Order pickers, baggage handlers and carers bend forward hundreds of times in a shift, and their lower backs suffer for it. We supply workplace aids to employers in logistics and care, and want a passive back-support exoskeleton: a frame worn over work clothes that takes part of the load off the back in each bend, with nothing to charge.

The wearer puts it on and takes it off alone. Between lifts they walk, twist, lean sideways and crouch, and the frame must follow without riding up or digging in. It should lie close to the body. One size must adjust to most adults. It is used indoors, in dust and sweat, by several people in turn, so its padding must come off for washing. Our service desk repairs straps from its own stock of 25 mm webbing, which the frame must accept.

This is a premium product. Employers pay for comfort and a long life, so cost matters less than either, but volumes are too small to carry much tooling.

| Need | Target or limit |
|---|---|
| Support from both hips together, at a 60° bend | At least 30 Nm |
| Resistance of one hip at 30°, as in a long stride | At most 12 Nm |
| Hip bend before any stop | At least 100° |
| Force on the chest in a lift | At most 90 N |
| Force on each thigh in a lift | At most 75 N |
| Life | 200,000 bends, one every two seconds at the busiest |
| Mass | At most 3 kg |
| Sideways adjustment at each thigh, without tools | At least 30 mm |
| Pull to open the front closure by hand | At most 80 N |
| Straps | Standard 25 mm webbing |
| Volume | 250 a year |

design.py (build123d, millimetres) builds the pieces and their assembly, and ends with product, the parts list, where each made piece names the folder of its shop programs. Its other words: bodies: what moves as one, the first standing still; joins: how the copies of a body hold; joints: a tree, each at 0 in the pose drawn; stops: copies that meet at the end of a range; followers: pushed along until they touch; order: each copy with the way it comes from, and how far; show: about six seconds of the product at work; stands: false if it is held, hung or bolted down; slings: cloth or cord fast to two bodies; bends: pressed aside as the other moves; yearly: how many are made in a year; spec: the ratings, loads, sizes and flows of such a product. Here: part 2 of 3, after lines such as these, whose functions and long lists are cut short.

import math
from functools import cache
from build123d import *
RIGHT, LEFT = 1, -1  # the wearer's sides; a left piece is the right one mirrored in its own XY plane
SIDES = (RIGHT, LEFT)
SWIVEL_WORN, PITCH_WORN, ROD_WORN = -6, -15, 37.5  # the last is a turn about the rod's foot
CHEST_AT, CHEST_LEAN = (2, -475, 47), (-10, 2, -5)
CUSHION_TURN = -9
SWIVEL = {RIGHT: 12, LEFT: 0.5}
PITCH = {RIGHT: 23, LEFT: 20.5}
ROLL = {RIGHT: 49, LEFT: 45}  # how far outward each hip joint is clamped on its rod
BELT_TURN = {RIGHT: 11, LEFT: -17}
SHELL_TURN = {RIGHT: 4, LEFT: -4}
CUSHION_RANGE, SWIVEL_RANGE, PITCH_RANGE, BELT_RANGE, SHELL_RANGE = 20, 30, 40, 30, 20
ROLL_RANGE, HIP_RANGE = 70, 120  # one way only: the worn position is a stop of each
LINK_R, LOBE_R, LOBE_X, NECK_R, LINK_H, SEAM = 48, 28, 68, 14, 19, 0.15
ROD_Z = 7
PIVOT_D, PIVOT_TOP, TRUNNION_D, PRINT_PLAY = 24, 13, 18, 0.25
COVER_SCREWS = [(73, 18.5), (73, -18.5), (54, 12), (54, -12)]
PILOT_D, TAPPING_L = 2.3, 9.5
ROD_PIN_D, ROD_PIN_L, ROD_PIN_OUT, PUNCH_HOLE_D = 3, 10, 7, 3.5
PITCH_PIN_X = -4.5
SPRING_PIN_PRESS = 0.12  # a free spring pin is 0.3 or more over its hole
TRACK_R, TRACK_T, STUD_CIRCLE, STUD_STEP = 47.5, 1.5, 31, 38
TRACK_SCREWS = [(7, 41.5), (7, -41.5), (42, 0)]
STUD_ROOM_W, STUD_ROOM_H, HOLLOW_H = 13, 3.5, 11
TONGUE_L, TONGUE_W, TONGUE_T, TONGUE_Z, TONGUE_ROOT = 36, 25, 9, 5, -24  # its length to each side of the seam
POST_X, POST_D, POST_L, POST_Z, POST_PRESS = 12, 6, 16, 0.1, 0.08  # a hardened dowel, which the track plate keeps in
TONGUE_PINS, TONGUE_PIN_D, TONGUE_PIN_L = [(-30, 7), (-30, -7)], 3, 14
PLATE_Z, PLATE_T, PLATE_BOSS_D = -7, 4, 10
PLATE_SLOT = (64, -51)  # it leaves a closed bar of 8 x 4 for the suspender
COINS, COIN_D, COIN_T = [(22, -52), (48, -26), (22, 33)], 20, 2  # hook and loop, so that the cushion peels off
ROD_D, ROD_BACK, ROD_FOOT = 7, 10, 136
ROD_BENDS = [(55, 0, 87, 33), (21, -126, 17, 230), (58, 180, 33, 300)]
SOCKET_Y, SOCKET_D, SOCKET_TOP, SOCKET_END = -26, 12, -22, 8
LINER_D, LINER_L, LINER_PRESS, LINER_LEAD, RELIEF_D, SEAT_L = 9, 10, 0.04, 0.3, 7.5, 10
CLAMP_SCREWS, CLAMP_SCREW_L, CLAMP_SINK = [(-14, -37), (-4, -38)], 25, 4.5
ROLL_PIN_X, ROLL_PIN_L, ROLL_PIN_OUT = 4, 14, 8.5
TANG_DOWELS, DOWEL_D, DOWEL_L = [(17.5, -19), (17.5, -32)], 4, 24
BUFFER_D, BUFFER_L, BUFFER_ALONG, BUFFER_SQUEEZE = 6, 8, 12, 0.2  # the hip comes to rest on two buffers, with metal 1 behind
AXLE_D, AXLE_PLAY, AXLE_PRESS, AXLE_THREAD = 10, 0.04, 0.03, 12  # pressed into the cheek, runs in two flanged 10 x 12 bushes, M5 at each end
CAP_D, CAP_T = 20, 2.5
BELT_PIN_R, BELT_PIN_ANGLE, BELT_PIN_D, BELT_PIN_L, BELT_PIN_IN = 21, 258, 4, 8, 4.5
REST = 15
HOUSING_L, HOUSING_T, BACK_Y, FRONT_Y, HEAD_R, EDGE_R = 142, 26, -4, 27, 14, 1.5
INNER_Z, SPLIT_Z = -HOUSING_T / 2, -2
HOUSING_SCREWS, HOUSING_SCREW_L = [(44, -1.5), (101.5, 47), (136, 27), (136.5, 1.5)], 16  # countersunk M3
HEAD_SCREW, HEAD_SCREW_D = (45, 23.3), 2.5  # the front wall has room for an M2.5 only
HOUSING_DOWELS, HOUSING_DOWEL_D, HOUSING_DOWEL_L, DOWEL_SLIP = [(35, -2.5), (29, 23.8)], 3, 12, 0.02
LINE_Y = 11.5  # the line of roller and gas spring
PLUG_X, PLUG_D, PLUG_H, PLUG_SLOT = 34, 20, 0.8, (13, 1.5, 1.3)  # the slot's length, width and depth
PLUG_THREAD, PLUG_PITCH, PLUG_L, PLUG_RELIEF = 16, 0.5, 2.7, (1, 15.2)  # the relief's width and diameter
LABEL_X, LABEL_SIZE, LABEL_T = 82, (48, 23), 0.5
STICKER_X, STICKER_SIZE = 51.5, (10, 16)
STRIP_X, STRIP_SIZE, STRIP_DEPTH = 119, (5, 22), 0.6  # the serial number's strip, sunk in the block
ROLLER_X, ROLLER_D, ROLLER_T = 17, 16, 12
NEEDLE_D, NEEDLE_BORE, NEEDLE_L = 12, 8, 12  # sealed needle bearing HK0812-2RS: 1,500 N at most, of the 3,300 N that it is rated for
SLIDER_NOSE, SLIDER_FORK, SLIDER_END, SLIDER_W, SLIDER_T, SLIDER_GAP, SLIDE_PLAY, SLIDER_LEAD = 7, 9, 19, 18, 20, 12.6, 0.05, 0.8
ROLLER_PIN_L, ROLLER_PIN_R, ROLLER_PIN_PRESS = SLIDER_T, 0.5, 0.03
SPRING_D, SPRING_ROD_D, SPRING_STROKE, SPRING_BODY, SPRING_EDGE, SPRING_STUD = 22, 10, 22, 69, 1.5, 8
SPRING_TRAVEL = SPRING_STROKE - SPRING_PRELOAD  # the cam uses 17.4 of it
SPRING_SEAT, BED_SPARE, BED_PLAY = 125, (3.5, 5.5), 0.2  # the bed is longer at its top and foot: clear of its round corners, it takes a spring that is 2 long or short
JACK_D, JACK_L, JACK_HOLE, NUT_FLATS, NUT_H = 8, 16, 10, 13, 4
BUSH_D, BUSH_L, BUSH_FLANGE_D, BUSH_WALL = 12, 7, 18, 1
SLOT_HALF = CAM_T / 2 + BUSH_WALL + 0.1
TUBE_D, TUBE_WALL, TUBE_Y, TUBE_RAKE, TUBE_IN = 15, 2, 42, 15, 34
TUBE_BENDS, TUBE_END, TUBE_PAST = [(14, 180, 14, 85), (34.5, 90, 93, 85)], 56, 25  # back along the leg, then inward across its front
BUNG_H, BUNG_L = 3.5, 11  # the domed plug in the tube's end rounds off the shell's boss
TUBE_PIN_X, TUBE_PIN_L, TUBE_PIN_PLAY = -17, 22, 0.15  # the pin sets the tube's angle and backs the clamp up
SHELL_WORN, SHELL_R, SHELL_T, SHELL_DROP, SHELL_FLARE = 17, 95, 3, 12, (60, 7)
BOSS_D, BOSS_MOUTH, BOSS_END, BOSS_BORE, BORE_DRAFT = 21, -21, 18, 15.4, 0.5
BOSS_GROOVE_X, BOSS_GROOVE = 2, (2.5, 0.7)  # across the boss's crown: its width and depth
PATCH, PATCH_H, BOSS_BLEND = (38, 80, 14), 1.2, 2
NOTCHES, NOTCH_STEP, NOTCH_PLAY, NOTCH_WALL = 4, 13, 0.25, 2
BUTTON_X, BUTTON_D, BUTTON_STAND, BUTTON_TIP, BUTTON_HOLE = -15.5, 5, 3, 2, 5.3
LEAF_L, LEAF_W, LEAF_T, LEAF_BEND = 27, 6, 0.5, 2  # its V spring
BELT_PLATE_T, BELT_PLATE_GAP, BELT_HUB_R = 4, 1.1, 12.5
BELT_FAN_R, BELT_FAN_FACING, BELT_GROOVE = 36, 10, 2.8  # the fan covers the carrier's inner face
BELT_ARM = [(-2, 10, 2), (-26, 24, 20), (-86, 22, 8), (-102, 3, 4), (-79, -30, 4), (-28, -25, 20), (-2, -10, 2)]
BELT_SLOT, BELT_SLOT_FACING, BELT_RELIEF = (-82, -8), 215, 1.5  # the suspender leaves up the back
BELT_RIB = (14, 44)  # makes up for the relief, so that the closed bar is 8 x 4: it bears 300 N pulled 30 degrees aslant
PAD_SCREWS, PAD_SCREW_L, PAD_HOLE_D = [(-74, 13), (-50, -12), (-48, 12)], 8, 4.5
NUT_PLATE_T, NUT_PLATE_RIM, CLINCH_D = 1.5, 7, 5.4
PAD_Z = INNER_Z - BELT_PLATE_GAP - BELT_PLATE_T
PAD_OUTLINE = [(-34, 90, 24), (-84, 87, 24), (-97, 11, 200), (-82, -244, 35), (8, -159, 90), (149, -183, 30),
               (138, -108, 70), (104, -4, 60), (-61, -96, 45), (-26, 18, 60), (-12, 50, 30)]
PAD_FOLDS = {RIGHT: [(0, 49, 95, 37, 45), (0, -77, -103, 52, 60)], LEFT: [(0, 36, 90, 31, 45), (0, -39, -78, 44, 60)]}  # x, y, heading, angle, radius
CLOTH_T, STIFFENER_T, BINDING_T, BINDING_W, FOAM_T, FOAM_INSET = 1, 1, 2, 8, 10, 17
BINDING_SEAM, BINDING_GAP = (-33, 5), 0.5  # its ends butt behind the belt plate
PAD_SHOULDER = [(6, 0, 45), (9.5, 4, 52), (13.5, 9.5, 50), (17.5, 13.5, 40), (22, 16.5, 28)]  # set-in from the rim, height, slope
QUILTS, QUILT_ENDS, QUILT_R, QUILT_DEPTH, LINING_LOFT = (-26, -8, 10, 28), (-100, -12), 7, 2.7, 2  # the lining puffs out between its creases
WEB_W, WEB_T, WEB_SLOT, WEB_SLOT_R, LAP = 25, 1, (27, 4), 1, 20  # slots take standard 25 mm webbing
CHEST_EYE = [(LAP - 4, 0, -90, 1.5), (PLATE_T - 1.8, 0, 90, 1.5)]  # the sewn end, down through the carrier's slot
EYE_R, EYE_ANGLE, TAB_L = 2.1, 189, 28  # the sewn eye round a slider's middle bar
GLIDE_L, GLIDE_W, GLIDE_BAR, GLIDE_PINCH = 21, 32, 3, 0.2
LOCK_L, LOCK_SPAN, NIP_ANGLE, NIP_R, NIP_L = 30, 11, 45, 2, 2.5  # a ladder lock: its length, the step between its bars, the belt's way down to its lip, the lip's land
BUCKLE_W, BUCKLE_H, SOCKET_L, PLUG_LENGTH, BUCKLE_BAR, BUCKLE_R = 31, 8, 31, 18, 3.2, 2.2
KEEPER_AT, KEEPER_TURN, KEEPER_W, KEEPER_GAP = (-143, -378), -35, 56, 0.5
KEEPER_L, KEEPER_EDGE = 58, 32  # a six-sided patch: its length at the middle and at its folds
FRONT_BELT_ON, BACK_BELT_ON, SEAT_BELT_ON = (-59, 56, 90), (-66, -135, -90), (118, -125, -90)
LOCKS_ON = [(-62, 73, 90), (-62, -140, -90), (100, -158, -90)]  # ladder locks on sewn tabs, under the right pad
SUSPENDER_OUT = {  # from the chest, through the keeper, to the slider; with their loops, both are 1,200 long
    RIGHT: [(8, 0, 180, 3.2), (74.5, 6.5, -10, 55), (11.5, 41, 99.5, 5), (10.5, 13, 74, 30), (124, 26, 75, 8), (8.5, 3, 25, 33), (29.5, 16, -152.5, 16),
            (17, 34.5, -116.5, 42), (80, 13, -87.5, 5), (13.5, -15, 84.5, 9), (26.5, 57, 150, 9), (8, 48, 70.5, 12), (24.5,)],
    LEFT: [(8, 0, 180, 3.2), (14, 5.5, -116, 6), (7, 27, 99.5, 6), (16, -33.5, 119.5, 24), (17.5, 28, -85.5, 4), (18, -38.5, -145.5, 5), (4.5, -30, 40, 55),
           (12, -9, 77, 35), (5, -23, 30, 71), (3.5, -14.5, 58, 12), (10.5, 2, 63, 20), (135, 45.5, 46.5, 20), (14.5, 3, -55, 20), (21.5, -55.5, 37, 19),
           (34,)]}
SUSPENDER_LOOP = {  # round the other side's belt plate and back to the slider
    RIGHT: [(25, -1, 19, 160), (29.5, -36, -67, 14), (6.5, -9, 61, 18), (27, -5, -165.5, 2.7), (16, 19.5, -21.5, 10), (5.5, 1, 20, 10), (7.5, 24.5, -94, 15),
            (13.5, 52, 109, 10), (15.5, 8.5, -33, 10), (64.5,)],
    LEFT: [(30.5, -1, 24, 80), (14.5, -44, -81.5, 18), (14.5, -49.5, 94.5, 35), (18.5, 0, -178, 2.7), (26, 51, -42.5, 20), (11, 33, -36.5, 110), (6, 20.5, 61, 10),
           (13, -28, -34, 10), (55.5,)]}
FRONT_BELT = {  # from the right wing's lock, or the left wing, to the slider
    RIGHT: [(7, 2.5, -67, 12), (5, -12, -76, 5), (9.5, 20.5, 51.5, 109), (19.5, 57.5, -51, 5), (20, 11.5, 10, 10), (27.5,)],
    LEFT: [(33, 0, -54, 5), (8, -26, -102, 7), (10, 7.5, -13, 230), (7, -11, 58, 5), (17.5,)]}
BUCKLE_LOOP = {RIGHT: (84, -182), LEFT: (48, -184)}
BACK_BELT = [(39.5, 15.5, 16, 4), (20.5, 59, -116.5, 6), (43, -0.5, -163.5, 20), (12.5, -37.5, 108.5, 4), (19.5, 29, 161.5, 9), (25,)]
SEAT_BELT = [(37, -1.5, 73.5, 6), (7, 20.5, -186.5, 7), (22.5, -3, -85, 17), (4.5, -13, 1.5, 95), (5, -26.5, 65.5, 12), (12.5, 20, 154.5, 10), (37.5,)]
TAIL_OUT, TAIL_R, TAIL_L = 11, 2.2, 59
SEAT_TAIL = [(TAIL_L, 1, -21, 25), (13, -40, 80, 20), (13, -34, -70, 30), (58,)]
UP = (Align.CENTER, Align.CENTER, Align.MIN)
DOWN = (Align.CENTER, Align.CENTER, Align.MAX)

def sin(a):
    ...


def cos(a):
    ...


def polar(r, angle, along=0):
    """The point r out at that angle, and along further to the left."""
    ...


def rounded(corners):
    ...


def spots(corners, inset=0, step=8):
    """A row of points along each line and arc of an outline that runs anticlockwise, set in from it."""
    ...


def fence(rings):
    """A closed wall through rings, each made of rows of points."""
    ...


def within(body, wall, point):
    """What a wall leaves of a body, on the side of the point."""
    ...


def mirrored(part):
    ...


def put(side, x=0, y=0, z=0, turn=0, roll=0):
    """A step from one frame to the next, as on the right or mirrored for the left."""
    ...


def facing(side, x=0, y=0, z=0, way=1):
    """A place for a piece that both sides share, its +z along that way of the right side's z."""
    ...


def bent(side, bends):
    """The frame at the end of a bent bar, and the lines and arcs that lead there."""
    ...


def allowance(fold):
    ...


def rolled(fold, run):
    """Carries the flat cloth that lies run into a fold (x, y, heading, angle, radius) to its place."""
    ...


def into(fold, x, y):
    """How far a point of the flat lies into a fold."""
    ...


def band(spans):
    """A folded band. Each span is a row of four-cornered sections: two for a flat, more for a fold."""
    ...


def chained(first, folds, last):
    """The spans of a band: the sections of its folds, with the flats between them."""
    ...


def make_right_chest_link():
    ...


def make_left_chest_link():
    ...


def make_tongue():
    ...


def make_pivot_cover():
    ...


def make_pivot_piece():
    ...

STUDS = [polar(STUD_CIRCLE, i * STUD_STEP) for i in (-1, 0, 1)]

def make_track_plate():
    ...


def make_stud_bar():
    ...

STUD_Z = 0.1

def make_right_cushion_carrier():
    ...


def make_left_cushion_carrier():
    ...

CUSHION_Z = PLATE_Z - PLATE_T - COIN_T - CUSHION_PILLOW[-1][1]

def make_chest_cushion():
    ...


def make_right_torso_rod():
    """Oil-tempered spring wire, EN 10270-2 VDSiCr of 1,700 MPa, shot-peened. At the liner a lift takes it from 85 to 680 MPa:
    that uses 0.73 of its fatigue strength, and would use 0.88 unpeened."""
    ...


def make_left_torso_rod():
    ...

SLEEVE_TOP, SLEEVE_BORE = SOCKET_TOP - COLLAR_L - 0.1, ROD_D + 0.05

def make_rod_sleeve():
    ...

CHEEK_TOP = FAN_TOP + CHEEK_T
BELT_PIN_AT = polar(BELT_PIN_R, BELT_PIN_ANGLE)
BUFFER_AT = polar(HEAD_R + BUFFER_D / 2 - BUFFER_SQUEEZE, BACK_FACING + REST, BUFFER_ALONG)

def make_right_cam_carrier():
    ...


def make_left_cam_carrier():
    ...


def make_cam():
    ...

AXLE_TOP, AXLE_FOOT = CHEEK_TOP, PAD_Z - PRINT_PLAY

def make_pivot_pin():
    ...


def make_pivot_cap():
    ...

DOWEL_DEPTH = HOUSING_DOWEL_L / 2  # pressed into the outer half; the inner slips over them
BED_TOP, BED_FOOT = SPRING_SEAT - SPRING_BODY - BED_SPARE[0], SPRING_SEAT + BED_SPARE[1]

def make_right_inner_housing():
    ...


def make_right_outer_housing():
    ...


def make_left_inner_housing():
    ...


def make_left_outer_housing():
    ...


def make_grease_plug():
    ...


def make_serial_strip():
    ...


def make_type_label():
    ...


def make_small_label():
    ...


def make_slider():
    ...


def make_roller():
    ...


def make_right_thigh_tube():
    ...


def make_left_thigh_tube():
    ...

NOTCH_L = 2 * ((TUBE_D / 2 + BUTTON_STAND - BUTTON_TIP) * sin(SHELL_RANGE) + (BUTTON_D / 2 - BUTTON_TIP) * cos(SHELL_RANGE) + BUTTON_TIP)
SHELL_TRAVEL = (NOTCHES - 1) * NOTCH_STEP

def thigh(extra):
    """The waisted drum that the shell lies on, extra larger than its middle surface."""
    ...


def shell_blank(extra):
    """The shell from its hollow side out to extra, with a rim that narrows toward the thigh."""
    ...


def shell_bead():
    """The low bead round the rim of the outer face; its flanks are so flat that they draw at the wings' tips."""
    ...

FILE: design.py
def shell_boss():
    """What stands on the shell's outer face: the raised patch, and the boss for the tube, blended into it."""
    r, foot = BOSS_D / 2, -SHELL_DROP - 12
    with BuildPart() as patch:
        with BuildSketch(Plane.XY.offset(foot)):
            RectangleRounded(PATCH[0] + 16, PATCH[1] + 16, PATCH[2] + 8)
        extrude(amount=24, taper=30)
        add(thigh(SHELL_T / 2 + PATCH_H), mode=Mode.INTERSECT)
    with BuildPart() as boss:
        with BuildSketch(Plane.YZ.offset(BOSS_END)) as section:
            with BuildLine():
                side = polar(r, 3)
                ThreePointArc(side, (0, r), (-side[0], side[1]))
                splay = side[0] + (side[1] - foot) * math.tan(math.radians(3))
                Polyline((-side[0], side[1]), (-splay, foot), (splay, foot), side)
            make_face()
        extrude(amount=BOSS_MOUTH - BOSS_END - 2)
        revolve(split(section.sketch, Plane.XZ, mode=Mode.PRIVATE), Axis((BOSS_END, 0, 0), (0, 0, 1)), 180)
        split(bisect_by=Plane((BOSS_MOUTH, 0, 0), z_dir=(cos(2), 0, -sin(2))))
        add(patch.part)
        fillet([e for e in boss.edges().filter_by(GeomType.BSPLINE) if r < abs((e @ 0.5).Y) < r + 1 and (e @ 0.5).Z > -SHELL_DROP], BOSS_BLEND)
    return boss.part


def shell_bore(length=60, across=BOSS_BORE):
    """Right through the boss; it widens toward its mouth."""
    far = BOSS_END + BOSS_D / 2 + 2
    with BuildPart() as bore:
        with BuildSketch():
            Polygon((far, 0), (far - length, 0), (far - length, across / 2 + length * math.tan(math.radians(BORE_DRAFT))), (far, across / 2), align=None)
        revolve(axis=Axis.X)
    return bore.part


def boss_hollow():
    """Cored out from the thigh's side, to keep the walls even and let a finger reach the button"""
    with BuildPart() as hollow:
        with BuildSketch(Plane.XY.offset(-2 * SHELL_DROP)):
            near, far, half = BOSS_MOUTH + NOTCH_WALL, BOSS_END + BOSS_BORE / 2 + 1.5, BOSS_BORE / 2 + 1
            add(rounded([(near, -half, 2), (far, -half, half - 0.5), (far, half, half - 0.5), (near, half, 2)]))
        extrude(amount=2 * SHELL_DROP, taper=2)
        add(shell_bore(across=BOSS_BORE + 2 * NOTCH_WALL), mode=Mode.SUBTRACT)
    return hollow.part


def shell_notches():
    with BuildPart() as notches:
        with BuildSketch():
            with Locations((BUTTON_X + SHELL_TRAVEL / 2, 0)):
                with GridLocations(NOTCH_STEP, 0, NOTCHES, 1):
                    SlotOverall(NOTCH_L, BUTTON_D + 2 * NOTCH_PLAY, rotation=90)
        extrude(amount=-2 * SHELL_DROP)
    return notches.part


def boss_groove():
    width, depth = BOSS_GROOVE
    with BuildPart() as groove:
        with BuildSketch(Plane.YZ.offset(BOSS_GROOVE_X)):
            with Locations((0, BOSS_D / 6)):
                Rectangle(2 * BOSS_D, BOSS_D / 2, align=(Align.CENTER, Align.MIN))
            Circle(BOSS_D / 2 - depth, mode=Mode.SUBTRACT)
        extrude(amount=width / 2, both=True)
    return groove.part


def make_thigh_shell():
    with BuildPart() as shell:
        add(shell_blank(SHELL_T / 2))
        add(shell_bead())
        add(shell_boss() - thigh(0))
        add(shell_bore(), mode=Mode.SUBTRACT)
        add(boss_hollow(), mode=Mode.SUBTRACT)
        add([shell_notches(), boss_groove()], mode=Mode.SUBTRACT)
    return shell.part


# ================================================================ hip belt
def belt_fan():
    with BuildSketch() as fan:
        Circle(BELT_FAN_R)
        with Locations(Rot(0, 0, BELT_FAN_FACING) * Pos(BELT_HUB_R, 0)):
            Rectangle(2 * BELT_FAN_R, 2 * BELT_FAN_R, align=(Align.MAX, Align.MAX), mode=Mode.INTERSECT)
        fillet(fan.vertices().sort_by(Axis.Y)[0], 6)
    return fan.sketch


def make_right_belt_plate():
    with BuildPart() as plate:
        with BuildSketch(Plane.XY.offset(PAD_Z)):
            add(rounded(BELT_ARM))
            Circle(BELT_HUB_R)
            add(belt_fan())
            Circle(AXLE_D / 2 + PRINT_PLAY, mode=Mode.SUBTRACT)
        extrude(amount=BELT_PLATE_T)
        with BuildSketch(Plane.XY.offset(PAD_Z + BELT_PLATE_T)):
            with Locations(put(RIGHT, *BELT_SLOT, turn=BELT_SLOT_FACING) * Pos(-WEB_SLOT[1], 0)):
                Rectangle(BELT_RIB[0] + WEB_SLOT[1], BELT_RIB[1], align=(Align.MIN, Align.CENTER))
            add(rounded(BELT_ARM), mode=Mode.INTERSECT)
        extrude(amount=BELT_RELIEF)
        with BuildSketch(Plane.XY.offset(PAD_Z)):
            with Locations(BELT_SLOT):
                RectangleRounded(*WEB_SLOT, WEB_SLOT_R, rotation=BELT_SLOT_FACING + 90)
        extrude(amount=2 * BELT_PLATE_T, mode=Mode.SUBTRACT)
        with BuildSketch(Plane.XY.offset(PAD_Z + BELT_PLATE_T)):
            reach = BELT_RANGE - math.degrees(PRINT_PLAY / BELT_PIN_R)
            SlotArc(Edge.make_circle(BELT_PIN_R, start_angle=BELT_PIN_ANGLE - reach, end_angle=BELT_PIN_ANGLE + reach), BELT_PIN_D + 2 * PRINT_PLAY)
        extrude(amount=-BELT_GROOVE, mode=Mode.SUBTRACT)
        with Locations(put(RIGHT, *BELT_SLOT, PAD_Z, BELT_SLOT_FACING)):  # room for the strap between bar and pad
            Box(20, WEB_SLOT[0] - 0.4, BELT_RELIEF, align=(Align.MIN, Align.CENTER, Align.MIN), mode=Mode.SUBTRACT)
        with BuildSketch(Plane.XY.offset(PAD_Z + BELT_PLATE_T)):  # the thrust ring that runs on the housing
            Circle(CAP_D / 2)
            Circle(AXLE_D / 2 + PRINT_PLAY, mode=Mode.SUBTRACT)
        extrude(amount=BELT_PLATE_GAP - PRINT_PLAY)
        with Locations(*[(x, y, PAD_Z + BELT_PLATE_T) for x, y in PAD_SCREWS]):
            CounterBoreHole(PAD_HOLE_D / 2, 4.1, BELT_PLATE_T / 2)
    return plate.part


def make_left_belt_plate():
    return mirrored(make_right_belt_plate())


def pad_place(side, x, y, inward=1):
    """The frame on the pad's outer face at a point of its pattern. The wearer is toward +z, or toward -z once it is mirrored."""
    *line, angle, r = fold = max(PAD_FOLDS[side], key=lambda f: into(f, x, y))
    return rolled((*line, inward * angle, r), into(fold, x, y)) * Pos(x, y)


def pad_point(side, x, y, h):
    return (pad_place(side, x, y) * Pos(0, 0, h)).position


def pad_sheet(side, low, high):
    """A sheet between two heights."""
    def section(y, slope):
        return [pad_point(side, x, y + slope * x, h) for x, h in ((-112, low), (152, low), (152, high), (-112, high))]
    folds = []
    for fold in sorted(PAD_FOLDS[side], key=lambda f: f[1]):
        span = allowance(fold) / abs(sin(fold[2]))
        folds.append([section(fold[1] + span * (i / 8 - 0.5), -cos(fold[2]) / sin(fold[2])) for i in range(9)])
    return band(chained(section(-225, 0), folds, section(105, 0)))


def pad_wall(side, rings):
    return fence([[[pad_point(side, p.X, p.Y, h) for p in row] for row in spots(PAD_OUTLINE, inset)] for inset, h in rings])


def pad_layer(side, low, thickness, inset):
    wall = pad_wall(side, [(inset, low - 1), (inset, low + thickness + 1)])
    return within(pad_sheet(side, low, low + thickness), wall, (-60, 5, low + thickness / 2))


def punched(layer):
    with BuildPart() as part:
        add(layer)
        with Locations(*PAD_SCREWS):
            Cylinder(PAD_HOLE_D / 2, 10, mode=Mode.SUBTRACT)
    return part.part


@cache
def pad_cover(side):
    return punched(pad_layer(side, 0, CLOTH_T, 0))


def pad_stiffener(side):
    return punched(pad_layer(side, CLOTH_T, STIFFENER_T, BINDING_W))


PAD_BACK, PAD_RIM = CLOTH_T + STIFFENER_T, 2 * CLOTH_T
PAD_T = PAD_BACK + FOAM_T + LINING_LOFT + CLOTH_T


def make_nut_plate():
    with BuildPart() as plate:
        with BuildSketch():
            Polygon(*PAD_SCREWS, align=None)
            offset(amount=NUT_PLATE_RIM)
            with Locations(*PAD_SCREWS):
                Circle(CLINCH_D / 2, mode=Mode.SUBTRACT)
        extrude(amount=NUT_PLATE_T)
    return plate.part


def pad_binding(side):
    wall = pad_wall(side, [(BINDING_W, PAD_RIM - 1), (BINDING_W, PAD_RIM + BINDING_T + 1)])
    rim = spots(PAD_OUTLINE, BINDING_W / 2)[0][0]
    with BuildPart() as binding:
        add(within(pad_layer(side, PAD_RIM, BINDING_T, 0), wall, pad_point(side, rim.X, rim.Y, PAD_RIM + 1)))
        with Locations(BINDING_SEAM):
            Box(4 * BINDING_W, BINDING_GAP, PAD_T, mode=Mode.SUBTRACT)
    return binding.part


def pad_cushion(side):
    return pad_layer(side, PAD_BACK, FOAM_T, FOAM_INSET)


def pad_pillow(side, under, low):
    """The quilted pillow that lies so far under the lining's face."""
    wall = pad_wall(side, [(inset + under * sin(slope), h - under * cos(slope)) for inset, h, slope in PAD_SHOULDER])
    with BuildPart() as pillow:
        add(within(pad_sheet(side, low, PAD_T - under), wall, (-60, 5, PAD_T / 2)))
        for y in QUILTS:
            ends = [pad_point(side, x, y, PAD_T - QUILT_DEPTH + QUILT_R) for x in QUILT_ENDS]
            with Locations(Plane(ends[0], z_dir=ends[1] - ends[0])):
                Cylinder(QUILT_R + under, (ends[1] - ends[0]).length, align=UP, mode=Mode.SUBTRACT)
    return pillow.part


def pad_lining(side):
    """Mesh, stretched over the foam and sewn down under the binding."""
    with BuildPart() as lining:
        add(pad_pillow(side, 0, 1.5 * CLOTH_T))
        add(pad_layer(side, CLOTH_T, CLOTH_T, 0))
        add(pad_pillow(side, CLOTH_T, CLOTH_T / 2), mode=Mode.SUBTRACT)
    return lining.part


def make_left_pad_cover():
    return pad_cover(LEFT)


def make_right_pad_cover():
    return mirrored(pad_cover(RIGHT))


def make_left_pad_stiffener():
    return pad_stiffener(LEFT)


def make_right_pad_stiffener():
    return mirrored(pad_stiffener(RIGHT))


def make_left_pad_binding():
    return pad_binding(LEFT)


def make_right_pad_binding():
    return mirrored(pad_binding(RIGHT))


def make_left_pad_cushion():
    return pad_cushion(LEFT)


def make_right_pad_cushion():
    return mirrored(pad_cushion(RIGHT))


def make_left_pad_lining():
    return pad_lining(LEFT)


def make_right_pad_lining():
    return mirrored(pad_lining(RIGHT))


# ================================================================ straps
def laid(route):
    """A strap's folds on its flat, each with the place of the flat before it; the frame at its far end; its length."""
    length, place, folds = 0, Location(), []
    for run, *turn in route:
        length += run
        if turn:
            skew, angle, r = turn
            span = math.radians(abs(angle)) * r / cos(skew)
            fold = (length + span / 2, 0, skew, angle, r)
            folds.append((place, fold))
            place, length = place * rolled(fold, allowance(fold)), length + span
    return folds, place * Pos(length, 0), length


def webbing(route, width=WEB_W):
    """A strap that starts along +x, its middle surface on z = 0."""
    def section(place, x=0, skew=0):
        return [(place * Pos(x - y * math.tan(math.radians(skew)), y, z)).position
                for y, z in ((-width / 2, -WEB_T / 2), (width / 2, -WEB_T / 2), (width / 2, WEB_T / 2), (-width / 2, WEB_T / 2))]
    folds, end, _ = laid(route)
    rolls = []
    for place, fold in folds:
        count = 4 + int(abs(fold[3]) / 15)
        runs = [allowance(fold) * i / count for i in range(count + 1)]
        rolls.append([section(place * rolled(fold, run), fold[0] + (run - allowance(fold) / 2) / cos(fold[2]), fold[2]) for run in runs])
    with BuildPart() as strap:
        add(band(chained(section(Location()), rolls, section(end))))
    return strap.part


EYE = [(0, 0, EYE_ANGLE, EYE_R), (LAP,)]
NIP_Z = WEB_T + 0.05 - EYE_R  # the tail lies on the strand that pulls

NIP_RUN = (EYE_R * cos(NIP_ANGLE) - NIP_R * (1 - cos(NIP_ANGLE)) - NIP_Z) / sin(NIP_ANGLE)
NIP_X = LOCK_SPAN + (EYE_R + NIP_R) * sin(NIP_ANGLE) + NIP_RUN * cos(NIP_ANGLE)
# Round a ladder lock's second bar, out under its lip and back over it; and the same from the tail's end
REEVED = [(0, 0, 180 + NIP_ANGLE, EYE_R), (NIP_RUN, 0, -NIP_ANGLE, NIP_R), (TAIL_OUT, 0, -180, TAIL_R)]
FROM_TAIL = [(run, *fold[1:]) for run, fold in zip((TAIL_L, TAIL_OUT, NIP_RUN), reversed(REEVED))]
FRONT_RUN = {RIGHT: FROM_TAIL + FRONT_BELT[RIGHT], LEFT: FRONT_BELT[LEFT]}
BACK_ROUTE, SEAT_ROUTE = BACK_BELT + REEVED + [(TAIL_L,)], SEAT_BELT + REEVED + SEAT_TAIL


def suspender_route(side):
    return CHEST_EYE + SUSPENDER_OUT[side] + SUSPENDER_LOOP[side] + EYE


def front_belt_route(side):
    run, angle = BUCKLE_LOOP[side]
    return FRONT_RUN[side] + [(run, 0, angle, BUCKLE_R), (run,)] + EYE


KEEPER_ROUTE = [((KEEPER_W - KEEPER_GAP) / 2, 0, 180, 1.5 * WEB_T), (KEEPER_W, 0, 180, 1.5 * WEB_T), ((KEEPER_W - KEEPER_GAP) / 2,)]
TAB_ROUTE = [(TAB_L,)] + EYE


def make_right_suspender():
    return webbing(suspender_route(RIGHT))


def make_left_suspender():
    return webbing(suspender_route(LEFT))


def make_crossing_keeper():
    """A flat sleeve whose ends butt at the back and are zigzag-stitched. Both suspenders slide in it, so it finds their crossing on each wearer."""
    with BuildPart() as keeper:
        add(webbing(KEEPER_ROUTE, KEEPER_L + 2))
        with BuildSketch():
            half = [(0, KEEPER_L / 2), (KEEPER_W / 2, KEEPER_EDGE / 2), (KEEPER_W, KEEPER_EDGE / 2), (KEEPER_W, -KEEPER_EDGE / 2), (KEEPER_W / 2, -KEEPER_EDGE / 2)]
            with Locations((-KEEPER_GAP / 2, 0)):
                Polygon(*half, *[(-x, -y) for x, y in half], align=None)
        extrude(amount=WEB_W, both=True, mode=Mode.INTERSECT)
    return keeper.part


def make_right_front_belt():
    return webbing(front_belt_route(RIGHT))


def make_left_front_belt():
    return webbing(front_belt_route(LEFT))


def make_back_belt():
    return webbing(BACK_ROUTE)


def make_buttock_belt():
    return webbing(SEAT_ROUTE)


def make_belt_tab():
    return webbing(TAB_ROUTE)


# ================================================================ bought parts
def screw(d, length, head_d, head_h, key, head="cap"):
    """The origin is under the head, or on top of a countersunk one."""
    r, rim = d / 2, head_d / 2
    top = {"cap": [(r, 0), (rim, 0), (rim, 0.9 * head_h), (0.9 * rim, head_h), (0, head_h)],
           "button": [(r, 0), (rim, 0), (rim, 0.15 * head_h), (0.85 * rim, 0.55 * head_h), (0.45 * rim, head_h), (0, head_h)],
           "sunk": [(r, r - rim), (rim, 0), (0, 0)]}[head]
    with BuildPart() as part:
        with BuildSketch(Plane.XZ):
            Polygon((0, -length), (0.8 * r, -length), (r, 0.2 * r - length), *top, align=None)
        revolve(axis=Axis.Z)
        with BuildSketch(Plane.XY.offset(top[-1][1])):
            RegularPolygon(key / 2, 6, major_radius=False)
        extrude(amount=-0.55 * head_h, mode=Mode.SUBTRACT)
    return part.part


def dowel(d, length):
    with BuildPart() as pin:
        Cylinder(d / 2, length, align=UP)
        chamfer(pin.edges().filter_by(GeomType.CIRCLE), d / 10)
    return pin.part


def spring_pin(d, length):
    """ISO 8752, from z = 0 down."""
    with BuildPart() as pin:
        Cylinder((d + SPRING_PIN_PRESS) / 2, length, align=DOWN)
        chamfer(pin.edges().filter_by(GeomType.CIRCLE), d / 12)
        Hole(0.3 * d)
        Box(d, 0.12 * d, length, align=(Align.MIN, Align.CENTER, Align.MAX), mode=Mode.SUBTRACT)
    return pin.part


def make_socket_pin():
    """ISO 8748, from z = 0 down; its coils are drawn as one wall"""
    with BuildPart() as pin:
        Cylinder((ROD_PIN_D + SPRING_PIN_PRESS) / 2, ROLL_PIN_L, align=DOWN)
        chamfer(pin.edges().filter_by(GeomType.CIRCLE), ROD_PIN_D / 12)
        Hole(ROD_PIN_D / 4)
    return pin.part


def make_sleeve_liner():
    with BuildPart() as liner:
        Cylinder((LINER_D + LINER_PRESS) / 2, LINER_L, align=UP)
        chamfer(liner.edges().sort_by(Axis.Z)[-1], 0.4)
        Hole(SLEEVE_BORE / 2)
    return liner.part


LEAF_SEAT = math.sqrt((TUBE_D - 2 * TUBE_WALL) ** 2 - LEAF_W ** 2) / 2 + 0.1  # the spring's edges press on the tube's bore


def make_shell_button():
    """A V of spring strip that lies toward -x, with the button riveted to one leg along +z. A finger presses it in by 3."""
    z, flat = LEAF_SEAT - LEAF_T / 2, BUTTON_D / 2 + 2
    with BuildPart() as clip:
        with BuildSketch(Plane.XZ):
            with BuildLine():
                FilletPolyline((flat, z), (-flat, z), (-LEAF_L, LEAF_BEND + 0.4), (-LEAF_L, -LEAF_BEND - 0.4), (-flat, -z), (flat, -z), radius=LEAF_BEND)
            trace(line_width=LEAF_T)
        extrude(amount=LEAF_W / 2, both=True)
        with Locations((0, 0, z)):
            Cylinder(BUTTON_D / 2, TUBE_D / 2 + BUTTON_STAND - z, align=UP)
        fillet(clip.faces().sort_by(Axis.Z)[-1].edges(), BUTTON_TIP)
    return clip.part


def make_tube_plug():
    """The tube's end is on z = 0."""
    bore = TUBE_D / 2 - TUBE_WALL
    with BuildPart() as plug:
        with BuildSketch(Plane.XZ):
            with BuildLine():
                Polyline((0, BUNG_H), (0, 0), (TUBE_D / 2, 0), (TUBE_D / 2, 0.5))
                TangentArc((0, BUNG_H), (TUBE_D / 2, 0.5), tangent=(1, 0))
            make_face()
        revolve(axis=Axis.Z)
        Cylinder(bore - 1.2, BUNG_L, align=DOWN)
        with Locations(*[(0, 0, -BUNG_L * i / 5) for i in range(1, 5)]):  # ribs that grip the bore
            Cylinder(bore + 0.02, 0.9, align=DOWN)
        Cylinder(bore - 2.4, BUNG_L, align=DOWN, mode=Mode.SUBTRACT)
    return plug.part


def make_preload_screw():
    """ISO 4026, from its socket at z = 0 down."""
    with BuildPart() as part:
        Cylinder(JACK_D / 2, JACK_L, align=DOWN)
        chamfer(part.edges().sort_by(Axis.Z)[0], 0.6)
        with BuildSketch():
            RegularPolygon(JACK_D / 4, 6, major_radius=False)
        extrude(amount=-0.6 * JACK_D, mode=Mode.SUBTRACT)
    return part.part


def make_preload_nut():
    with BuildPart() as nut:
        Cylinder(NUT_FLATS / 2 + 1.1, NUT_H, align=UP)
        chamfer(nut.edges().filter_by(GeomType.CIRCLE), 1)
        with BuildSketch():
            RegularPolygon(NUT_FLATS / 2, 6, major_radius=False, rotation=30)
        extrude(amount=NUT_H, mode=Mode.INTERSECT)
        Hole(JACK_D / 2)
    return nut.part


def make_pad_nut():
    """A self-clinching M4 nut, its body on z = 0."""
    with BuildPart() as nut:
        Cylinder(3.95, 2, align=UP)
        Cylinder(CLINCH_D / 2, 0.9, align=DOWN)
        Hole(2)
    return nut.part


def make_rest_buffer():
    with BuildPart() as buffer:
        Cylinder(BUFFER_D / 2, BUFFER_L)
    return buffer.part


def make_cushion_coin():
    with BuildPart() as coin:
        Cylinder(COIN_D / 2, COIN_T, align=DOWN)
    return coin.part


def make_pivot_bush():
    with BuildPart() as bush:
        Cylinder(BUSH_D / 2, BUSH_L - BUSH_WALL, align=DOWN)
        chamfer(bush.edges().sort_by(Axis.Z)[0], 0.3)
        Cylinder(BUSH_FLANGE_D / 2, BUSH_WALL, align=UP)
        Hole(AXLE_D / 2)
    return bush.part


def make_roller_pin():
    with BuildPart() as pin:
        Cylinder(NEEDLE_BORE / 2, ROLLER_PIN_L)
        fillet(pin.edges().filter_by(GeomType.CIRCLE), ROLLER_PIN_R)
    return pin.part


def make_needle_cup():
    with BuildPart() as cup:
        Cylinder(NEEDLE_D / 2, NEEDLE_L)
        fillet(cup.edges().filter_by(GeomType.CIRCLE), 0.4)
        Cylinder(NEEDLE_D / 2 - 0.5, NEEDLE_L - 1, mode=Mode.SUBTRACT)
        Hole(NEEDLE_BORE / 2 + 0.3)
    return cup.part


def make_needle_cage():
    middle = (NEEDLE_BORE + 1.5) / 2
    with BuildPart() as cage:
        Cylinder(middle + 0.4, NEEDLE_L - 1.2)
        Hole(middle - 0.3)
        with PolarLocations(middle, 15):
            Cylinder(0.74, NEEDLE_L - 2.2)
    return cage.part


def make_gas_spring_tube():
    """Along z, standing on its closed end."""
    with BuildPart() as tube:
        Cylinder(SPRING_D / 2, SPRING_BODY, align=UP)
        fillet(tube.edges().filter_by(GeomType.CIRCLE), SPRING_EDGE)
        with Locations((0, 0, SPRING_BODY - 13)):
            Torus(SPRING_D / 2 + 0.6, 1.2, mode=Mode.SUBTRACT)
        with Locations((0, 0, 6)):
            Cylinder(SPRING_ROD_D / 2 + 0.05, SPRING_BODY, align=UP, mode=Mode.SUBTRACT)
    return tube.part


def make_gas_spring_rod():
    """The origin is on the shoulder under its M6 stud."""
    with BuildPart() as rod:
        Cylinder(SPRING_ROD_D / 2, SPRING_SEAT - ROLLER_X - SLIDER_END - SPRING_TRAVEL - 6, align=DOWN)
        Cylinder(3, SPRING_STUD, align=UP)
        chamfer(rod.edges().sort_by(Axis.Z)[-1], 0.6)
    return rod.part


GLIDE_DROP = WEB_T + 0.2 + EYE_R  # from the strap that runs through to the middle bar


def make_strap_slider():
    """A strap runs along x on z = 0, pinched between the outer bars and the eye on the middle bar."""
    low, high, half = WEB_T / 2 - GLIDE_PINCH, WEB_T / 2 + 2, GLIDE_L / 2
    with BuildPart() as glide:
        with BuildSketch(Plane.XZ):
            add(rounded([(-half, high, 1), (-half, -1.5, 1), (0, -GLIDE_DROP - 2.6, 12), (half, -1.5, 1), (half, high, 1)]))
        extrude(amount=GLIDE_W / 2, both=True)
        with BuildSketch(Plane.XZ):
            Rectangle(GLIDE_L + 2, 20)
            with Locations((half - GLIDE_BAR / 2, low), (GLIDE_BAR / 2 - half, low)):
                Rectangle(GLIDE_BAR + 1, 3, align=(Align.CENTER, Align.MIN), mode=Mode.SUBTRACT)
            with Locations((0, -GLIDE_DROP)):
                Circle(EYE_R - WEB_T / 2, mode=Mode.SUBTRACT)
        extrude(amount=WEB_W / 2 + 0.75, both=True, mode=Mode.SUBTRACT)
    return glide.part


def make_belt_lock():
    """Along x from the bar for the tab. The belt's pull presses its own tail against the lip; lifting the thumb piece frees it."""
    low, high, end = -EYE_R - WEB_T / 2, NIP_Z + 2 * NIP_R - WEB_T / 2, LOCK_L - 4
    with BuildPart() as lock:
        with BuildSketch(Plane.XZ):
            add(rounded([(-4, low, 2), (NIP_X + 4, low, 4), (end, high - 1.8, 0.5), (end, high, 0.5), (-4, high, 2)]))
        extrude(amount=GLIDE_W / 2, both=True)
        with BuildSketch(Plane.XZ):
            Rectangle(2 * LOCK_L, 20)
            Circle(EYE_R - WEB_T / 2, mode=Mode.SUBTRACT)
            with Locations((LOCK_SPAN, 0)):  # the belt is squeezed flat on this bar, and under the lip
                Circle(EYE_R - WEB_T / 2 + GLIDE_PINCH, mode=Mode.SUBTRACT)
            with Locations((NIP_X, NIP_Z + NIP_R)):
                SlotCenterPoint((NIP_L / 2, 0), (0, 0), 2 * (NIP_R + GLIDE_PINCH) - WEB_T, mode=Mode.SUBTRACT)
                Rectangle(LOCK_L, 2 * NIP_R, align=(Align.MIN, Align.MIN), mode=Mode.SUBTRACT)
        extrude(amount=WEB_W / 2 + 0.75, both=True, mode=Mode.SUBTRACT)
    return lock.part


def buckle_half(length):
    """From the joint line along +x: a body that tapers to the bar for the strap."""
    bar = length - BUCKLE_BAR / 2
    with BuildPart() as half:
        with BuildSketch(Plane.XZ):
            add(rounded([(0.1, -BUCKLE_H / 2, 0.5), (length - 12, -BUCKLE_H / 2, 20), (length, -2.2, 1), (length, 2.2, 1), (length - 12, BUCKLE_H / 2, 20), (0.1, BUCKLE_H / 2, 0.5)]))
        extrude(amount=BUCKLE_W / 2, both=True)
        with BuildSketch(Plane.XZ):
            with Locations((bar, 0)):
                Rectangle(10, BUCKLE_H + 2)
                Circle(BUCKLE_BAR / 2 - 0.05, mode=Mode.SUBTRACT)
        extrude(amount=WEB_W / 2 + 0.75, both=True, mode=Mode.SUBTRACT)
    return half.part


def make_buckle_socket():
    with BuildPart() as socket:
        add(buckle_half(SOCKET_L))
        Box(44, 26, 5.2, mode=Mode.SUBTRACT)
        with Locations((13, BUCKLE_W / 2), (13, -BUCKLE_W / 2)):  # bays where fingers reach the prongs
            Box(14, 6, 5.2, mode=Mode.SUBTRACT)
        with Locations((13, BUCKLE_W / 2 + 4), (13, -BUCKLE_W / 2 - 4)):
            Cylinder(8, 2 * BUCKLE_H, mode=Mode.SUBTRACT)
    return socket.part


def make_buckle_plug():
    prong = [(1, 10), (1, 12.8), (-6.2, 12.8), (-6.2, 15.5), (-13, 14.5), (-21, 7.5), (-21, 5.5), (-13, 10)]
    with BuildPart() as plug:
        add(buckle_half(PLUG_LENGTH))
        with BuildSketch():
            Polygon(*prong, align=None)
            mirror(about=Plane.XZ)
            with Locations((-8, 0)):
                Rectangle(18, 3.5)
        extrude(amount=2.4, both=True)
    return plug.part


# ================================================================ frames
CHEST = Pos(CHEST_AT) * Rot(*CHEST_LEAN)
CUSHIONS = CHEST * Rot(0, 0, CUSHION_TURN)
HALF = {RIGHT: Location(), LEFT: Rot(0, 180, 0)}
LINK = {k: CHEST * HALF[k] for k in SIDES}
PLATE = {k: CUSHIONS * HALF[k] for k in SIDES}
PIVOT = {k: LINK[k] * put(k, LOBE_X, turn=SWIVEL_WORN + SWIVEL[k]) for k in SIDES}
ROD = {k: PIVOT[k] * put(k, z=ROD_Z, roll=PITCH_WORN + PITCH[k]) for k in SIDES}
PITCH_PIN = {k: ROD[k] * put(k, PITCH_PIN_X, roll=-PITCH_WORN) for k in SIDES}
FOOT = {k: ROD[k] * bent(k, ROD_BENDS)[0] * put(k, ROD_FOOT, roll=ROD_WORN) for k in SIDES}
CARRIER = {k: FOOT[k] * put(k, roll=ROLL[k]) * Pos(0, -SOCKET_Y) for k in SIDES}
HOUSING = {k: CARRIER[k] * Rot(0, 0, REST) for k in SIDES}
FOLLOWER = {k: HOUSING[k] * Pos(ROLLER_X, LINE_Y) for k in SIDES}
TUBE = {k: HOUSING[k] * put(k, HOUSING_L, TUBE_Y, SPLIT_Z, TUBE_RAKE) for k in SIDES}
TUBE_TIP = {k: TUBE[k] * bent(k, TUBE_BENDS)[0] * put(k, TUBE_END, roll=SHELL_WORN) * facing(k) for k in SIDES}
SHELL = {k: TUBE_TIP[k] * put(k, roll=SHELL_TURN[k]) for k in SIDES}
BELT = {k: CARRIER[k] * Rot(0, 0, BELT_TURN[k]) for k in SIDES}
PAD = {k: BELT[k] * put(k, z=PAD_Z) for k in SIDES}


def on_pad(side, x, y, heading):
    """Where a strap is sewn on a pad's outer face; z points away from the pad."""
    return PAD[side] * pad_place(side, x, y, -side) * put(side, z=WEB_T / 2, turn=heading) * facing(side)


SUSPENDER = {k: PLATE[k] * put(k, PLATE_SLOT[0], PLATE_SLOT[1] + CHEST_EYE[0][0] + CHEST_EYE[0][3], PLATE_Z + WEB_T / 2, -90) * facing(k) for k in SIDES}
KEEPER = Pos(*KEEPER_AT, WEB_T / 2) * Rot(0, 0, KEEPER_TURN) * Pos(KEEPER_GAP / 2, 0)
TABS = [on_pad(RIGHT, *place) * Pos(-TAB_L, 0) for place in LOCKS_ON]
LOCKS = [tab * Pos(TAB_L, 0, EYE_R) for tab in TABS]
FRONT = {RIGHT: LOCKS[0] * Pos(NIP_X + TAIL_OUT - TAIL_L, 0, NIP_Z + 2 * TAIL_R), LEFT: on_pad(LEFT, *FRONT_BELT_ON)}
ADJUSTERS = [SUSPENDER[k] * laid(CHEST_EYE + SUSPENDER_OUT[k])[1] for k in SIDES] + [FRONT[k] * laid(FRONT_RUN[k])[1] for k in SIDES]
BUCKLE = ADJUSTERS[-1] * Pos(BUCKLE_LOOP[LEFT][0] + SOCKET_L - BUCKLE_BAR / 2, 0, -BUCKLE_R)

if __name__ == "__main__":
    tapping = screw(2.9, TAPPING_L, 5.5, 2.4, 2, "button")
    stud_screw, housing_screw = screw(3, 10, 6.7, 1.9, 2, "sunk"), screw(3, HOUSING_SCREW_L, 6.7, 1.9, 2, "sunk")
    clamp_screw, pad_screw = screw(4, CLAMP_SCREW_L, 7, 4, 3), screw(4, PAD_SCREW_L, 7.6, 2.2, 2.5, "button")
    cap_screw, jack, jack_nut = screw(5, 12, 9.5, 2.75, 3, "button"), make_preload_screw(), make_preload_nut()
    tongue_pin, tang_dowel = spring_pin(TONGUE_PIN_D, TONGUE_PIN_L), dowel(DOWEL_D, DOWEL_L)
    belt_pin, tube_pin, roller_pin = dowel(BELT_PIN_D, BELT_PIN_L), dowel(DOWEL_D, TUBE_PIN_L), make_roller_pin()
    head_screw, housing_dowel = screw(HEAD_SCREW_D, HOUSING_SCREW_L, 5.6, 1.55, 1.5, "sunk"), dowel(HOUSING_DOWEL_D, HOUSING_DOWEL_L)
    rod_pin, socket_pin, liner = spring_pin(ROD_PIN_D, ROD_PIN_L), make_socket_pin(), make_sleeve_liner()
    button, bung, sticker = make_shell_button(), make_tube_plug(), make_small_label()
    cover, pivot_piece, track, stud_bar = make_pivot_cover(), make_pivot_piece(), make_track_plate(), make_stud_bar()
    cushion, coin = make_chest_cushion(), make_cushion_coin()
    sleeve, buffer, cam, axle, cap = make_rod_sleeve(), make_rest_buffer(), make_cam(), make_pivot_pin(), make_pivot_cap()
    bush, plug, label, strip = make_pivot_bush(), make_grease_plug(), make_type_label(), make_serial_strip()
    slider, roller, cup, cage = make_slider(), make_roller(), make_needle_cup(), make_needle_cage()
    spring_tube, spring_rod = make_gas_spring_tube(), make_gas_spring_rod()
    shell, nut_plate, pad_nut = make_thigh_shell(), make_nut_plate(), make_pad_nut()
    tab, glide, lock = make_belt_tab(), make_strap_slider(), make_belt_lock()
    assembly = Compound(children=[
        LINK[RIGHT] * make_right_chest_link(),  # Right chest link-1
        LINK[LEFT] * make_left_chest_link(),  # Left chest link-1
        CHEST * Pos(0, 0, TONGUE_Z) * make_tongue(),  # Tongue-1
        *[CHEST * Pos(x, y, STUD_ROOM_H + TONGUE_PIN_L) * tongue_pin for x, y in TONGUE_PINS],  # Tongue pin
        CHEST * Pos(POST_X, 0, POST_Z) * dowel(POST_D, POST_L),  # Snap post-1
        *[LINK[k] * facing(k) * cover for k in SIDES],  # Pivot cover
        *[LINK[k] * facing(k, x, y, way=-1) * tapping for k in SIDES for x, y in COVER_SCREWS],  # Cover screw
        *[LINK[k] * facing(k, z=-TRACK_T) * track for k in SIDES],  # Track plate
        *[LINK[k] * facing(k, x, y, -TRACK_T, -1) * tapping for k in SIDES for x, y in TRACK_SCREWS],  # Track screw
        PLATE[RIGHT] * make_right_cushion_carrier(),  # Right cushion carrier-1
        PLATE[LEFT] * make_left_cushion_carrier(),  # Left cushion carrier-1
        *[PLATE[k] * facing(k, z=STUD_Z) * stud_bar for k in SIDES],  # Stud bar
        *[PLATE[k] * facing(k, x, y, PLATE_Z - PLATE_T, -1) * stud_screw for k in SIDES for x, y in STUDS],  # Stud screw
        *[PLATE[k] * facing(k, x, y, PLATE_Z - PLATE_T) * coin for k in SIDES for x, y in COINS],  # Cushion coin
        *[PLATE[k] * put(k, z=CUSHION_Z) * cushion for k in SIDES],  # Chest cushion
        *[PIVOT[k] * facing(k) * pivot_piece for k in SIDES],  # Pivot piece
        ROD[RIGHT] * make_right_torso_rod(),  # Right torso rod-1
        ROD[LEFT] * make_left_torso_rod(),  # Left torso rod-1
        *[PITCH_PIN[k] * facing(k, z=-ROD_PIN_OUT, way=-1) * rod_pin for k in SIDES],  # Pitch pin
        *[FOOT[k] * sleeve for k in SIDES],  # Rod sleeve
        *[FOOT[k] * Pos(SLEEVE_TOP, 0) * Rot(0, 90, 0) * liner for k in SIDES],  # Sleeve liner
        *[FOOT[k] * facing(k, ROLL_PIN_X, 0, -ROLL_PIN_OUT, -1) * socket_pin for k in SIDES],  # Socket pin
        CARRIER[RIGHT] * make_right_cam_carrier(),  # Right cam carrier-1
        CARRIER[LEFT] * make_left_cam_carrier(),  # Left cam carrier-1
        *[CARRIER[k] * cam for k in SIDES],  # Cam
        *[CARRIER[k] * Pos(x, y, -DOWEL_L / 2) * tang_dowel for k in SIDES for x, y in TANG_DOWELS],  # Cam dowel
        *[CARRIER[k] * put(k, *BUFFER_AT, way * (SLOT_HALF + BUFFER_L / 2 - 0.2)) * buffer for k in SIDES for way in (1, -1)],  # Rest buffer
        *[CARRIER[k] * facing(k, x, y, CHEEK_TOP - CLAMP_SINK) * clamp_screw for k in SIDES for x, y in CLAMP_SCREWS],  # Clamp screw
        *[CARRIER[k] * facing(k, *BELT_PIN_AT, INNER_Z + BELT_PIN_IN, -1) * belt_pin for k in SIDES],  # Belt stop pin
        *[CARRIER[k] * facing(k, z=AXLE_FOOT) * axle for k in SIDES],  # Pivot pin
        *[CARRIER[k] * facing(k, z=z, way=way) * cap for k in SIDES for z, way in ((AXLE_TOP, 1), (AXLE_FOOT, -1))],  # Pivot cap
        *[CARRIER[k] * facing(k, z=z + way * CAP_T, way=way) * cap_screw for k in SIDES for z, way in ((AXLE_TOP, 1), (AXLE_FOOT, -1))],  # Cap screw
        HOUSING[RIGHT] * make_right_inner_housing(),  # Right inner housing-1
        HOUSING[RIGHT] * make_right_outer_housing(),  # Right outer housing-1
        HOUSING[LEFT] * make_left_inner_housing(),  # Left inner housing-1
        HOUSING[LEFT] * make_left_outer_housing(),  # Left outer housing-1
        *[HOUSING[k] * facing(k, x, y, INNER_Z, -1) * housing_screw for k in SIDES for x, y in HOUSING_SCREWS],  # Housing screw
        *[HOUSING[k] * facing(k, *HEAD_SCREW, INNER_Z, -1) * head_screw for k in SIDES],  # Front wall screw
        *[HOUSING[k] * facing(k, x, y, SPLIT_Z - DOWEL_DEPTH) * housing_dowel for k in SIDES for x, y in HOUSING_DOWELS],  # Housing dowel
        *[HOUSING[k] * facing(k, z=way * SLOT_HALF, way=-way) * bush for k in SIDES for way in (1, -1)],  # Pivot bush
        *[HOUSING[k] * Pos(BED_FOOT, LINE_Y) * Rot(0, 90, 0) * jack_nut for k in SIDES],  # Preload nut
        *[HOUSING[k] * Pos(SPRING_SEAT + JACK_L, LINE_Y) * Rot(0, 90, 0) * jack for k in SIDES],  # Preload screw
        *[HOUSING[k] * facing(k, PLUG_X, LINE_Y, INNER_Z, -1) * plug for k in SIDES],  # Grease plug
        *[HOUSING[k] * facing(k, LABEL_X, LINE_Y, INNER_Z, -1) * label for k in SIDES],  # Type label
        *[HOUSING[k] * facing(k, STICKER_X, LINE_Y, INNER_Z, -1) * sticker for k in SIDES],  # Small label
        *[HOUSING[k] * facing(k, STRIP_X, LINE_Y, INNER_Z + STRIP_DEPTH, -1) * strip for k in SIDES],  # Serial strip
        *[HOUSING[k] * Pos(SPRING_SEAT, LINE_Y) * Rot(0, -90, 0) * spring_tube for k in SIDES],  # Gas spring tube
        *[FOLLOWER[k] * Pos(SLIDER_END, 0) * Rot(0, -90, 0) * spring_rod for k in SIDES],  # Gas spring rod
        *[FOLLOWER[k] * slider for k in SIDES],  # Slider
        *[FOLLOWER[k] * roller_pin for k in SIDES],  # Roller pin
        *[FOLLOWER[k] * cage for k in SIDES],  # Needle cage
        *[FOLLOWER[k] * cup for k in SIDES],  # Needle cup
        *[FOLLOWER[k] * roller for k in SIDES],  # Roller
        TUBE[RIGHT] * make_right_thigh_tube(),  # Right thigh tube-1
        TUBE[LEFT] * make_left_thigh_tube(),  # Left thigh tube-1
        *[TUBE[k] * Pos(TUBE_PIN_X, TUBE_PIN_L / 2) * Rot(90, 0, 0) * tube_pin for k in SIDES],  # Tube pin
        *[TUBE_TIP[k] * Pos(BUTTON_X, 0) * Rot(180, 0, 0) * button for k in SIDES],  # Shell button
        *[TUBE_TIP[k] * Pos(TUBE_PAST, 0) * Rot(0, 90, 0) * bung for k in SIDES],  # Tube plug
        *[SHELL[k] * shell for k in SIDES],  # Thigh shell
        BELT[RIGHT] * make_right_belt_plate(),  # Right belt plate-1
        BELT[LEFT] * make_left_belt_plate(),  # Left belt plate-1
        *[PAD[k] * facing(k, x, y, BELT_PLATE_T / 2) * pad_screw for k in SIDES for x, y in PAD_SCREWS],  # Pad screw
        *[PAD[k] * put(k, z=-PAD_BACK - NUT_PLATE_T / 2) * Pos(0, 0, -NUT_PLATE_T / 2) * nut_plate for k in SIDES],  # Nut plate
        *[PAD[k] * facing(k, x, y, -PAD_BACK - NUT_PLATE_T, -1) * pad_nut for k in SIDES for x, y in PAD_SCREWS],  # Pad nut
        PAD[RIGHT] * make_right_pad_cover(),  # Right pad cover-1
        PAD[LEFT] * make_left_pad_cover(),  # Left pad cover-1

        PAD[RIGHT] * make_right_pad_stiffener(),  # Right pad stiffener-1
        PAD[LEFT] * make_left_pad_stiffener(),  # Left pad stiffener-1
        PAD[RIGHT] * make_right_pad_binding(),  # Right pad binding-1
        PAD[LEFT] * make_left_pad_binding(),  # Left pad binding-1
        PAD[RIGHT] * make_right_pad_cushion(),  # Right pad cushion-1
        PAD[LEFT] * make_left_pad_cushion(),  # Left pad cushion-1
        PAD[RIGHT] * make_right_pad_lining(),  # Right pad lining-1
        PAD[LEFT] * make_left_pad_lining(),  # Left pad lining-1
        SUSPENDER[RIGHT] * make_right_suspender(),  # Right suspender-1
        SUSPENDER[LEFT] * make_left_suspender(),  # Left suspender-1
        KEEPER * make_crossing_keeper(),  # Crossing keeper-1
        FRONT[RIGHT] * make_right_front_belt(),  # Right front belt-1
        FRONT[LEFT] * make_left_front_belt(),  # Left front belt-1
        on_pad(LEFT, *BACK_BELT_ON) * make_back_belt(),  # Back belt-1
        on_pad(LEFT, *SEAT_BELT_ON) * make_buttock_belt(),  # Buttock belt-1
        *[place * tab for place in TABS],  # Belt tab
        *[place * lock for place in LOCKS],  # Belt lock
        *[place * glide for place in ADJUSTERS],  # Strap slider
        BUCKLE * Rot(0, 0, 180) * make_buckle_socket(),  # Buckle socket-1
        BUCKLE * make_buckle_plug(),  # Buckle plug-1
    ])


# ================================================================ product
NAME = {RIGHT: "Right", LEFT: "Left"}


def copies(side, piece, each=1):
    """The copies of a shared piece that belong to one side."""
    return [f"{piece}-{SIDES.index(side) * each + i + 1}" for i in range(each)]


def one(side, piece):
    return copies(side, piece)[0]


def own(side, piece):
    return f"{NAME[side]} {piece}-1"


def link(side, name):
    return f"{NAME[side].lower()} {name}"


def way(frame, x=0, y=0, z=0):
    return [round(v, 5) for v in (frame * Pos(x, y, z)).position - frame.position]


def made(name, material, finish, **more):
    return {name: {"folder": name.lower().replace(" ", "_"), "material": material, "finish": finish, **more}}


def pair(piece, material, finish, **more):
    return made(f"Right {piece}", material, finish, **more) | made(f"Left {piece}", material, finish, **more)


def bought(name, material, finish, grams, **more):
    return {"bought": name, "material": material, "finish": finish, "grams": grams, **more}


def plug_thread(male, x, y, start, end):
    return [{"male": male, "d": PLUG_THREAD, "pitch": PLUG_PITCH, "from": [x, y, start], "to": [x, y, end]}]


def spring_pin_of(d, length, grams):
    return bought(f"slotted spring pin ISO 8752 {d} x {length}", "spring steel", "blackened steel", grams, flexible=True)


FILMS = ("Type label", "Small label", "Serial strip")
TAB_COPIES, LOCK_COPIES = copies(RIGHT, "Belt tab", 3), copies(RIGHT, "Belt lock", 3)
LOCKED_BELTS, FRONT_SLIDER = ["Right front belt-1", "Back belt-1", "Buttock belt-1"], {RIGHT: "Strap slider-3", LEFT: "Strap slider-4"}
BUCKLE_HALF = {RIGHT: "Buckle plug-1", LEFT: "Buckle socket-1"}
ON_PAD = {RIGHT: TAB_COPIES + LOCK_COPIES, LEFT: ["Right suspender-1", *LOCKED_BELTS[1:], *BUCKLE_HALF.values()]}


def side_bodies(k):
    return {
        link(k, "pivot"): copies(k, "Pivot piece"),
        link(k, "rod"): [own(k, "torso rod"), one(k, "Pitch pin"), one(k, "Rod sleeve"), one(k, "Sleeve liner"), one(k, "Socket pin")],
        link(k, "carrier"): [own(k, "cam carrier"), one(k, "Cam"), *copies(k, "Cam dowel", 2), *copies(k, "Rest buffer", 2), *copies(k, "Clamp screw", 2),
                             one(k, "Belt stop pin"), one(k, "Pivot pin"), *copies(k, "Pivot cap", 2), *copies(k, "Cap screw", 2)],
        link(k, "thigh"): [own(k, "outer housing"), own(k, "inner housing"), *copies(k, "Housing screw", 4), *copies(k, "Pivot bush", 2),
                           one(k, "Front wall screw"), *copies(k, "Housing dowel", 2), one(k, "Preload nut"), one(k, "Preload screw"),
                           one(k, "Grease plug"), *[one(k, film) for film in FILMS], one(k, "Gas spring tube"),
                           own(k, "thigh tube"), one(k, "Tube pin"), one(k, "Shell button"), one(k, "Tube plug")],
        link(k, "slider"): [one(k, "Slider"), one(k, "Gas spring rod"), one(k, "Roller pin"), one(k, "Needle cage")],
        link(k, "roller"): [one(k, "Roller"), one(k, "Needle cup")],
        link(k, "shell"): copies(k, "Thigh shell"),
        link(k, "pad"): [own(k, "belt plate"), *copies(k, "Pad screw", 3), one(k, "Nut plate"), *copies(k, "Pad nut", 3),
                         *(own(k, f"pad {layer}") for layer in ("cover", "stiffener", "binding", "cushion", "lining")),
                         one(-k, "Strap slider"), own(k, "front belt"), FRONT_SLIDER[k], *ON_PAD[k]],
    }


def side_joins(k):
    outer, inner, carrier = own(k, "outer housing"), own(k, "inner housing"), own(k, "cam carrier")
    return [
        *[[coin, piece, "glue"] for coin in copies(k, "Cushion coin", 3) for piece in (own(k, "cushion carrier"), one(k, "Chest cushion"))],
        [one(k, "Pitch pin"), own(k, "torso rod"), "press"],
        [one(k, "Sleeve liner"), one(k, "Rod sleeve"), "press"],
        *[[one(k, "Socket pin"), piece, "press"] for piece in (own(k, "torso rod"), one(k, "Rod sleeve"))],
        *[[dowel_pin, piece, "press"] for dowel_pin in copies(k, "Cam dowel", 2) for piece in (carrier, one(k, "Cam"))],
        *[[piece, carrier, "press"] for piece in (one(k, "Pivot pin"), one(k, "Belt stop pin"), *copies(k, "Rest buffer", 2))],
        *[[bush, half, "press"] for bush, half in zip(copies(k, "Pivot bush", 2), (outer, inner))],
        *[[dowel_pin, outer, "press"] for dowel_pin in copies(k, "Housing dowel", 2)],
        *[[one(k, film), inner, "glue"] for film in FILMS],
        [one(k, "Tube pin"), own(k, "thigh tube"), "press"],
        [one(k, "Shell button"), own(k, "thigh tube"), "snap"],
        [one(k, "Tube plug"), own(k, "thigh tube"), "press"],
        [one(k, "Roller pin"), one(k, "Slider"), "press"],
        [one(k, "Needle cup"), one(k, "Roller"), "press"],
        *[[nut, one(k, "Nut plate"), "press"] for nut in copies(k, "Pad nut", 3)],
        [one(k, "Nut plate"), own(k, "pad cushion"), "glue"],
        *[[own(k, f"pad {layer}"), own(k, f"pad {under}"), "sew"] for layer, under in (("stiffener", "cover"), ("lining", "cover"), ("binding", "lining"))],
        # A strap's ends are eyes, bar-tacked to the strap itself once it is threaded. Between them it slides round the belt plate's or the buckle's bar as its slider is moved
        *[[own(k, "suspender"), bar, "sew"] for bar in (own(k, "cushion carrier"), one(k, "Strap slider"))],
        [own(k, "front belt"), FRONT_SLIDER[k], "sew"],
        ["Crossing keeper-1", own(k, "suspender"), "linked"],  # it slides on both, between their sewn ends
    ]


def side_swivels(k):
    """Each swivel: name, the bodies, frame, axis in it, its ends from the worn position, angle as drawn, the two pieces that end it."""
    chest_link = own(k, "chest link")
    return [
        ("rod swivel", "chest", "pivot", PIVOT[k], (0, 0, 1), (-SWIVEL_RANGE, SWIVEL_RANGE), SWIVEL[k], [own(k, "torso rod"), chest_link]),
        ("chest pitch", "pivot", "rod", ROD[k], (k, 0, 0), (-PITCH_RANGE, PITCH_RANGE), PITCH[k], [one(k, "Pitch pin"), one(k, "Pivot piece")]),
        ("hip roll", "rod", "carrier", FOOT[k], (k, 0, 0), (0, ROLL_RANGE), ROLL[k], [one(k, "Socket pin"), own(k, "cam carrier")]),
        ("belt swivel", "carrier", "pad", BELT[k], (0, 0, 1), (-BELT_RANGE, BELT_RANGE), BELT_TURN[k], [one(k, "Belt stop pin"), own(k, "belt plate")]),
    ]


def shell_latch(k):
    return [one(k, "Shell button"), one(k, "Thigh shell")]


def shell_tilts(k):
    return [end - k * SHELL_TURN[k] for end in (-SHELL_RANGE, SHELL_RANGE)]
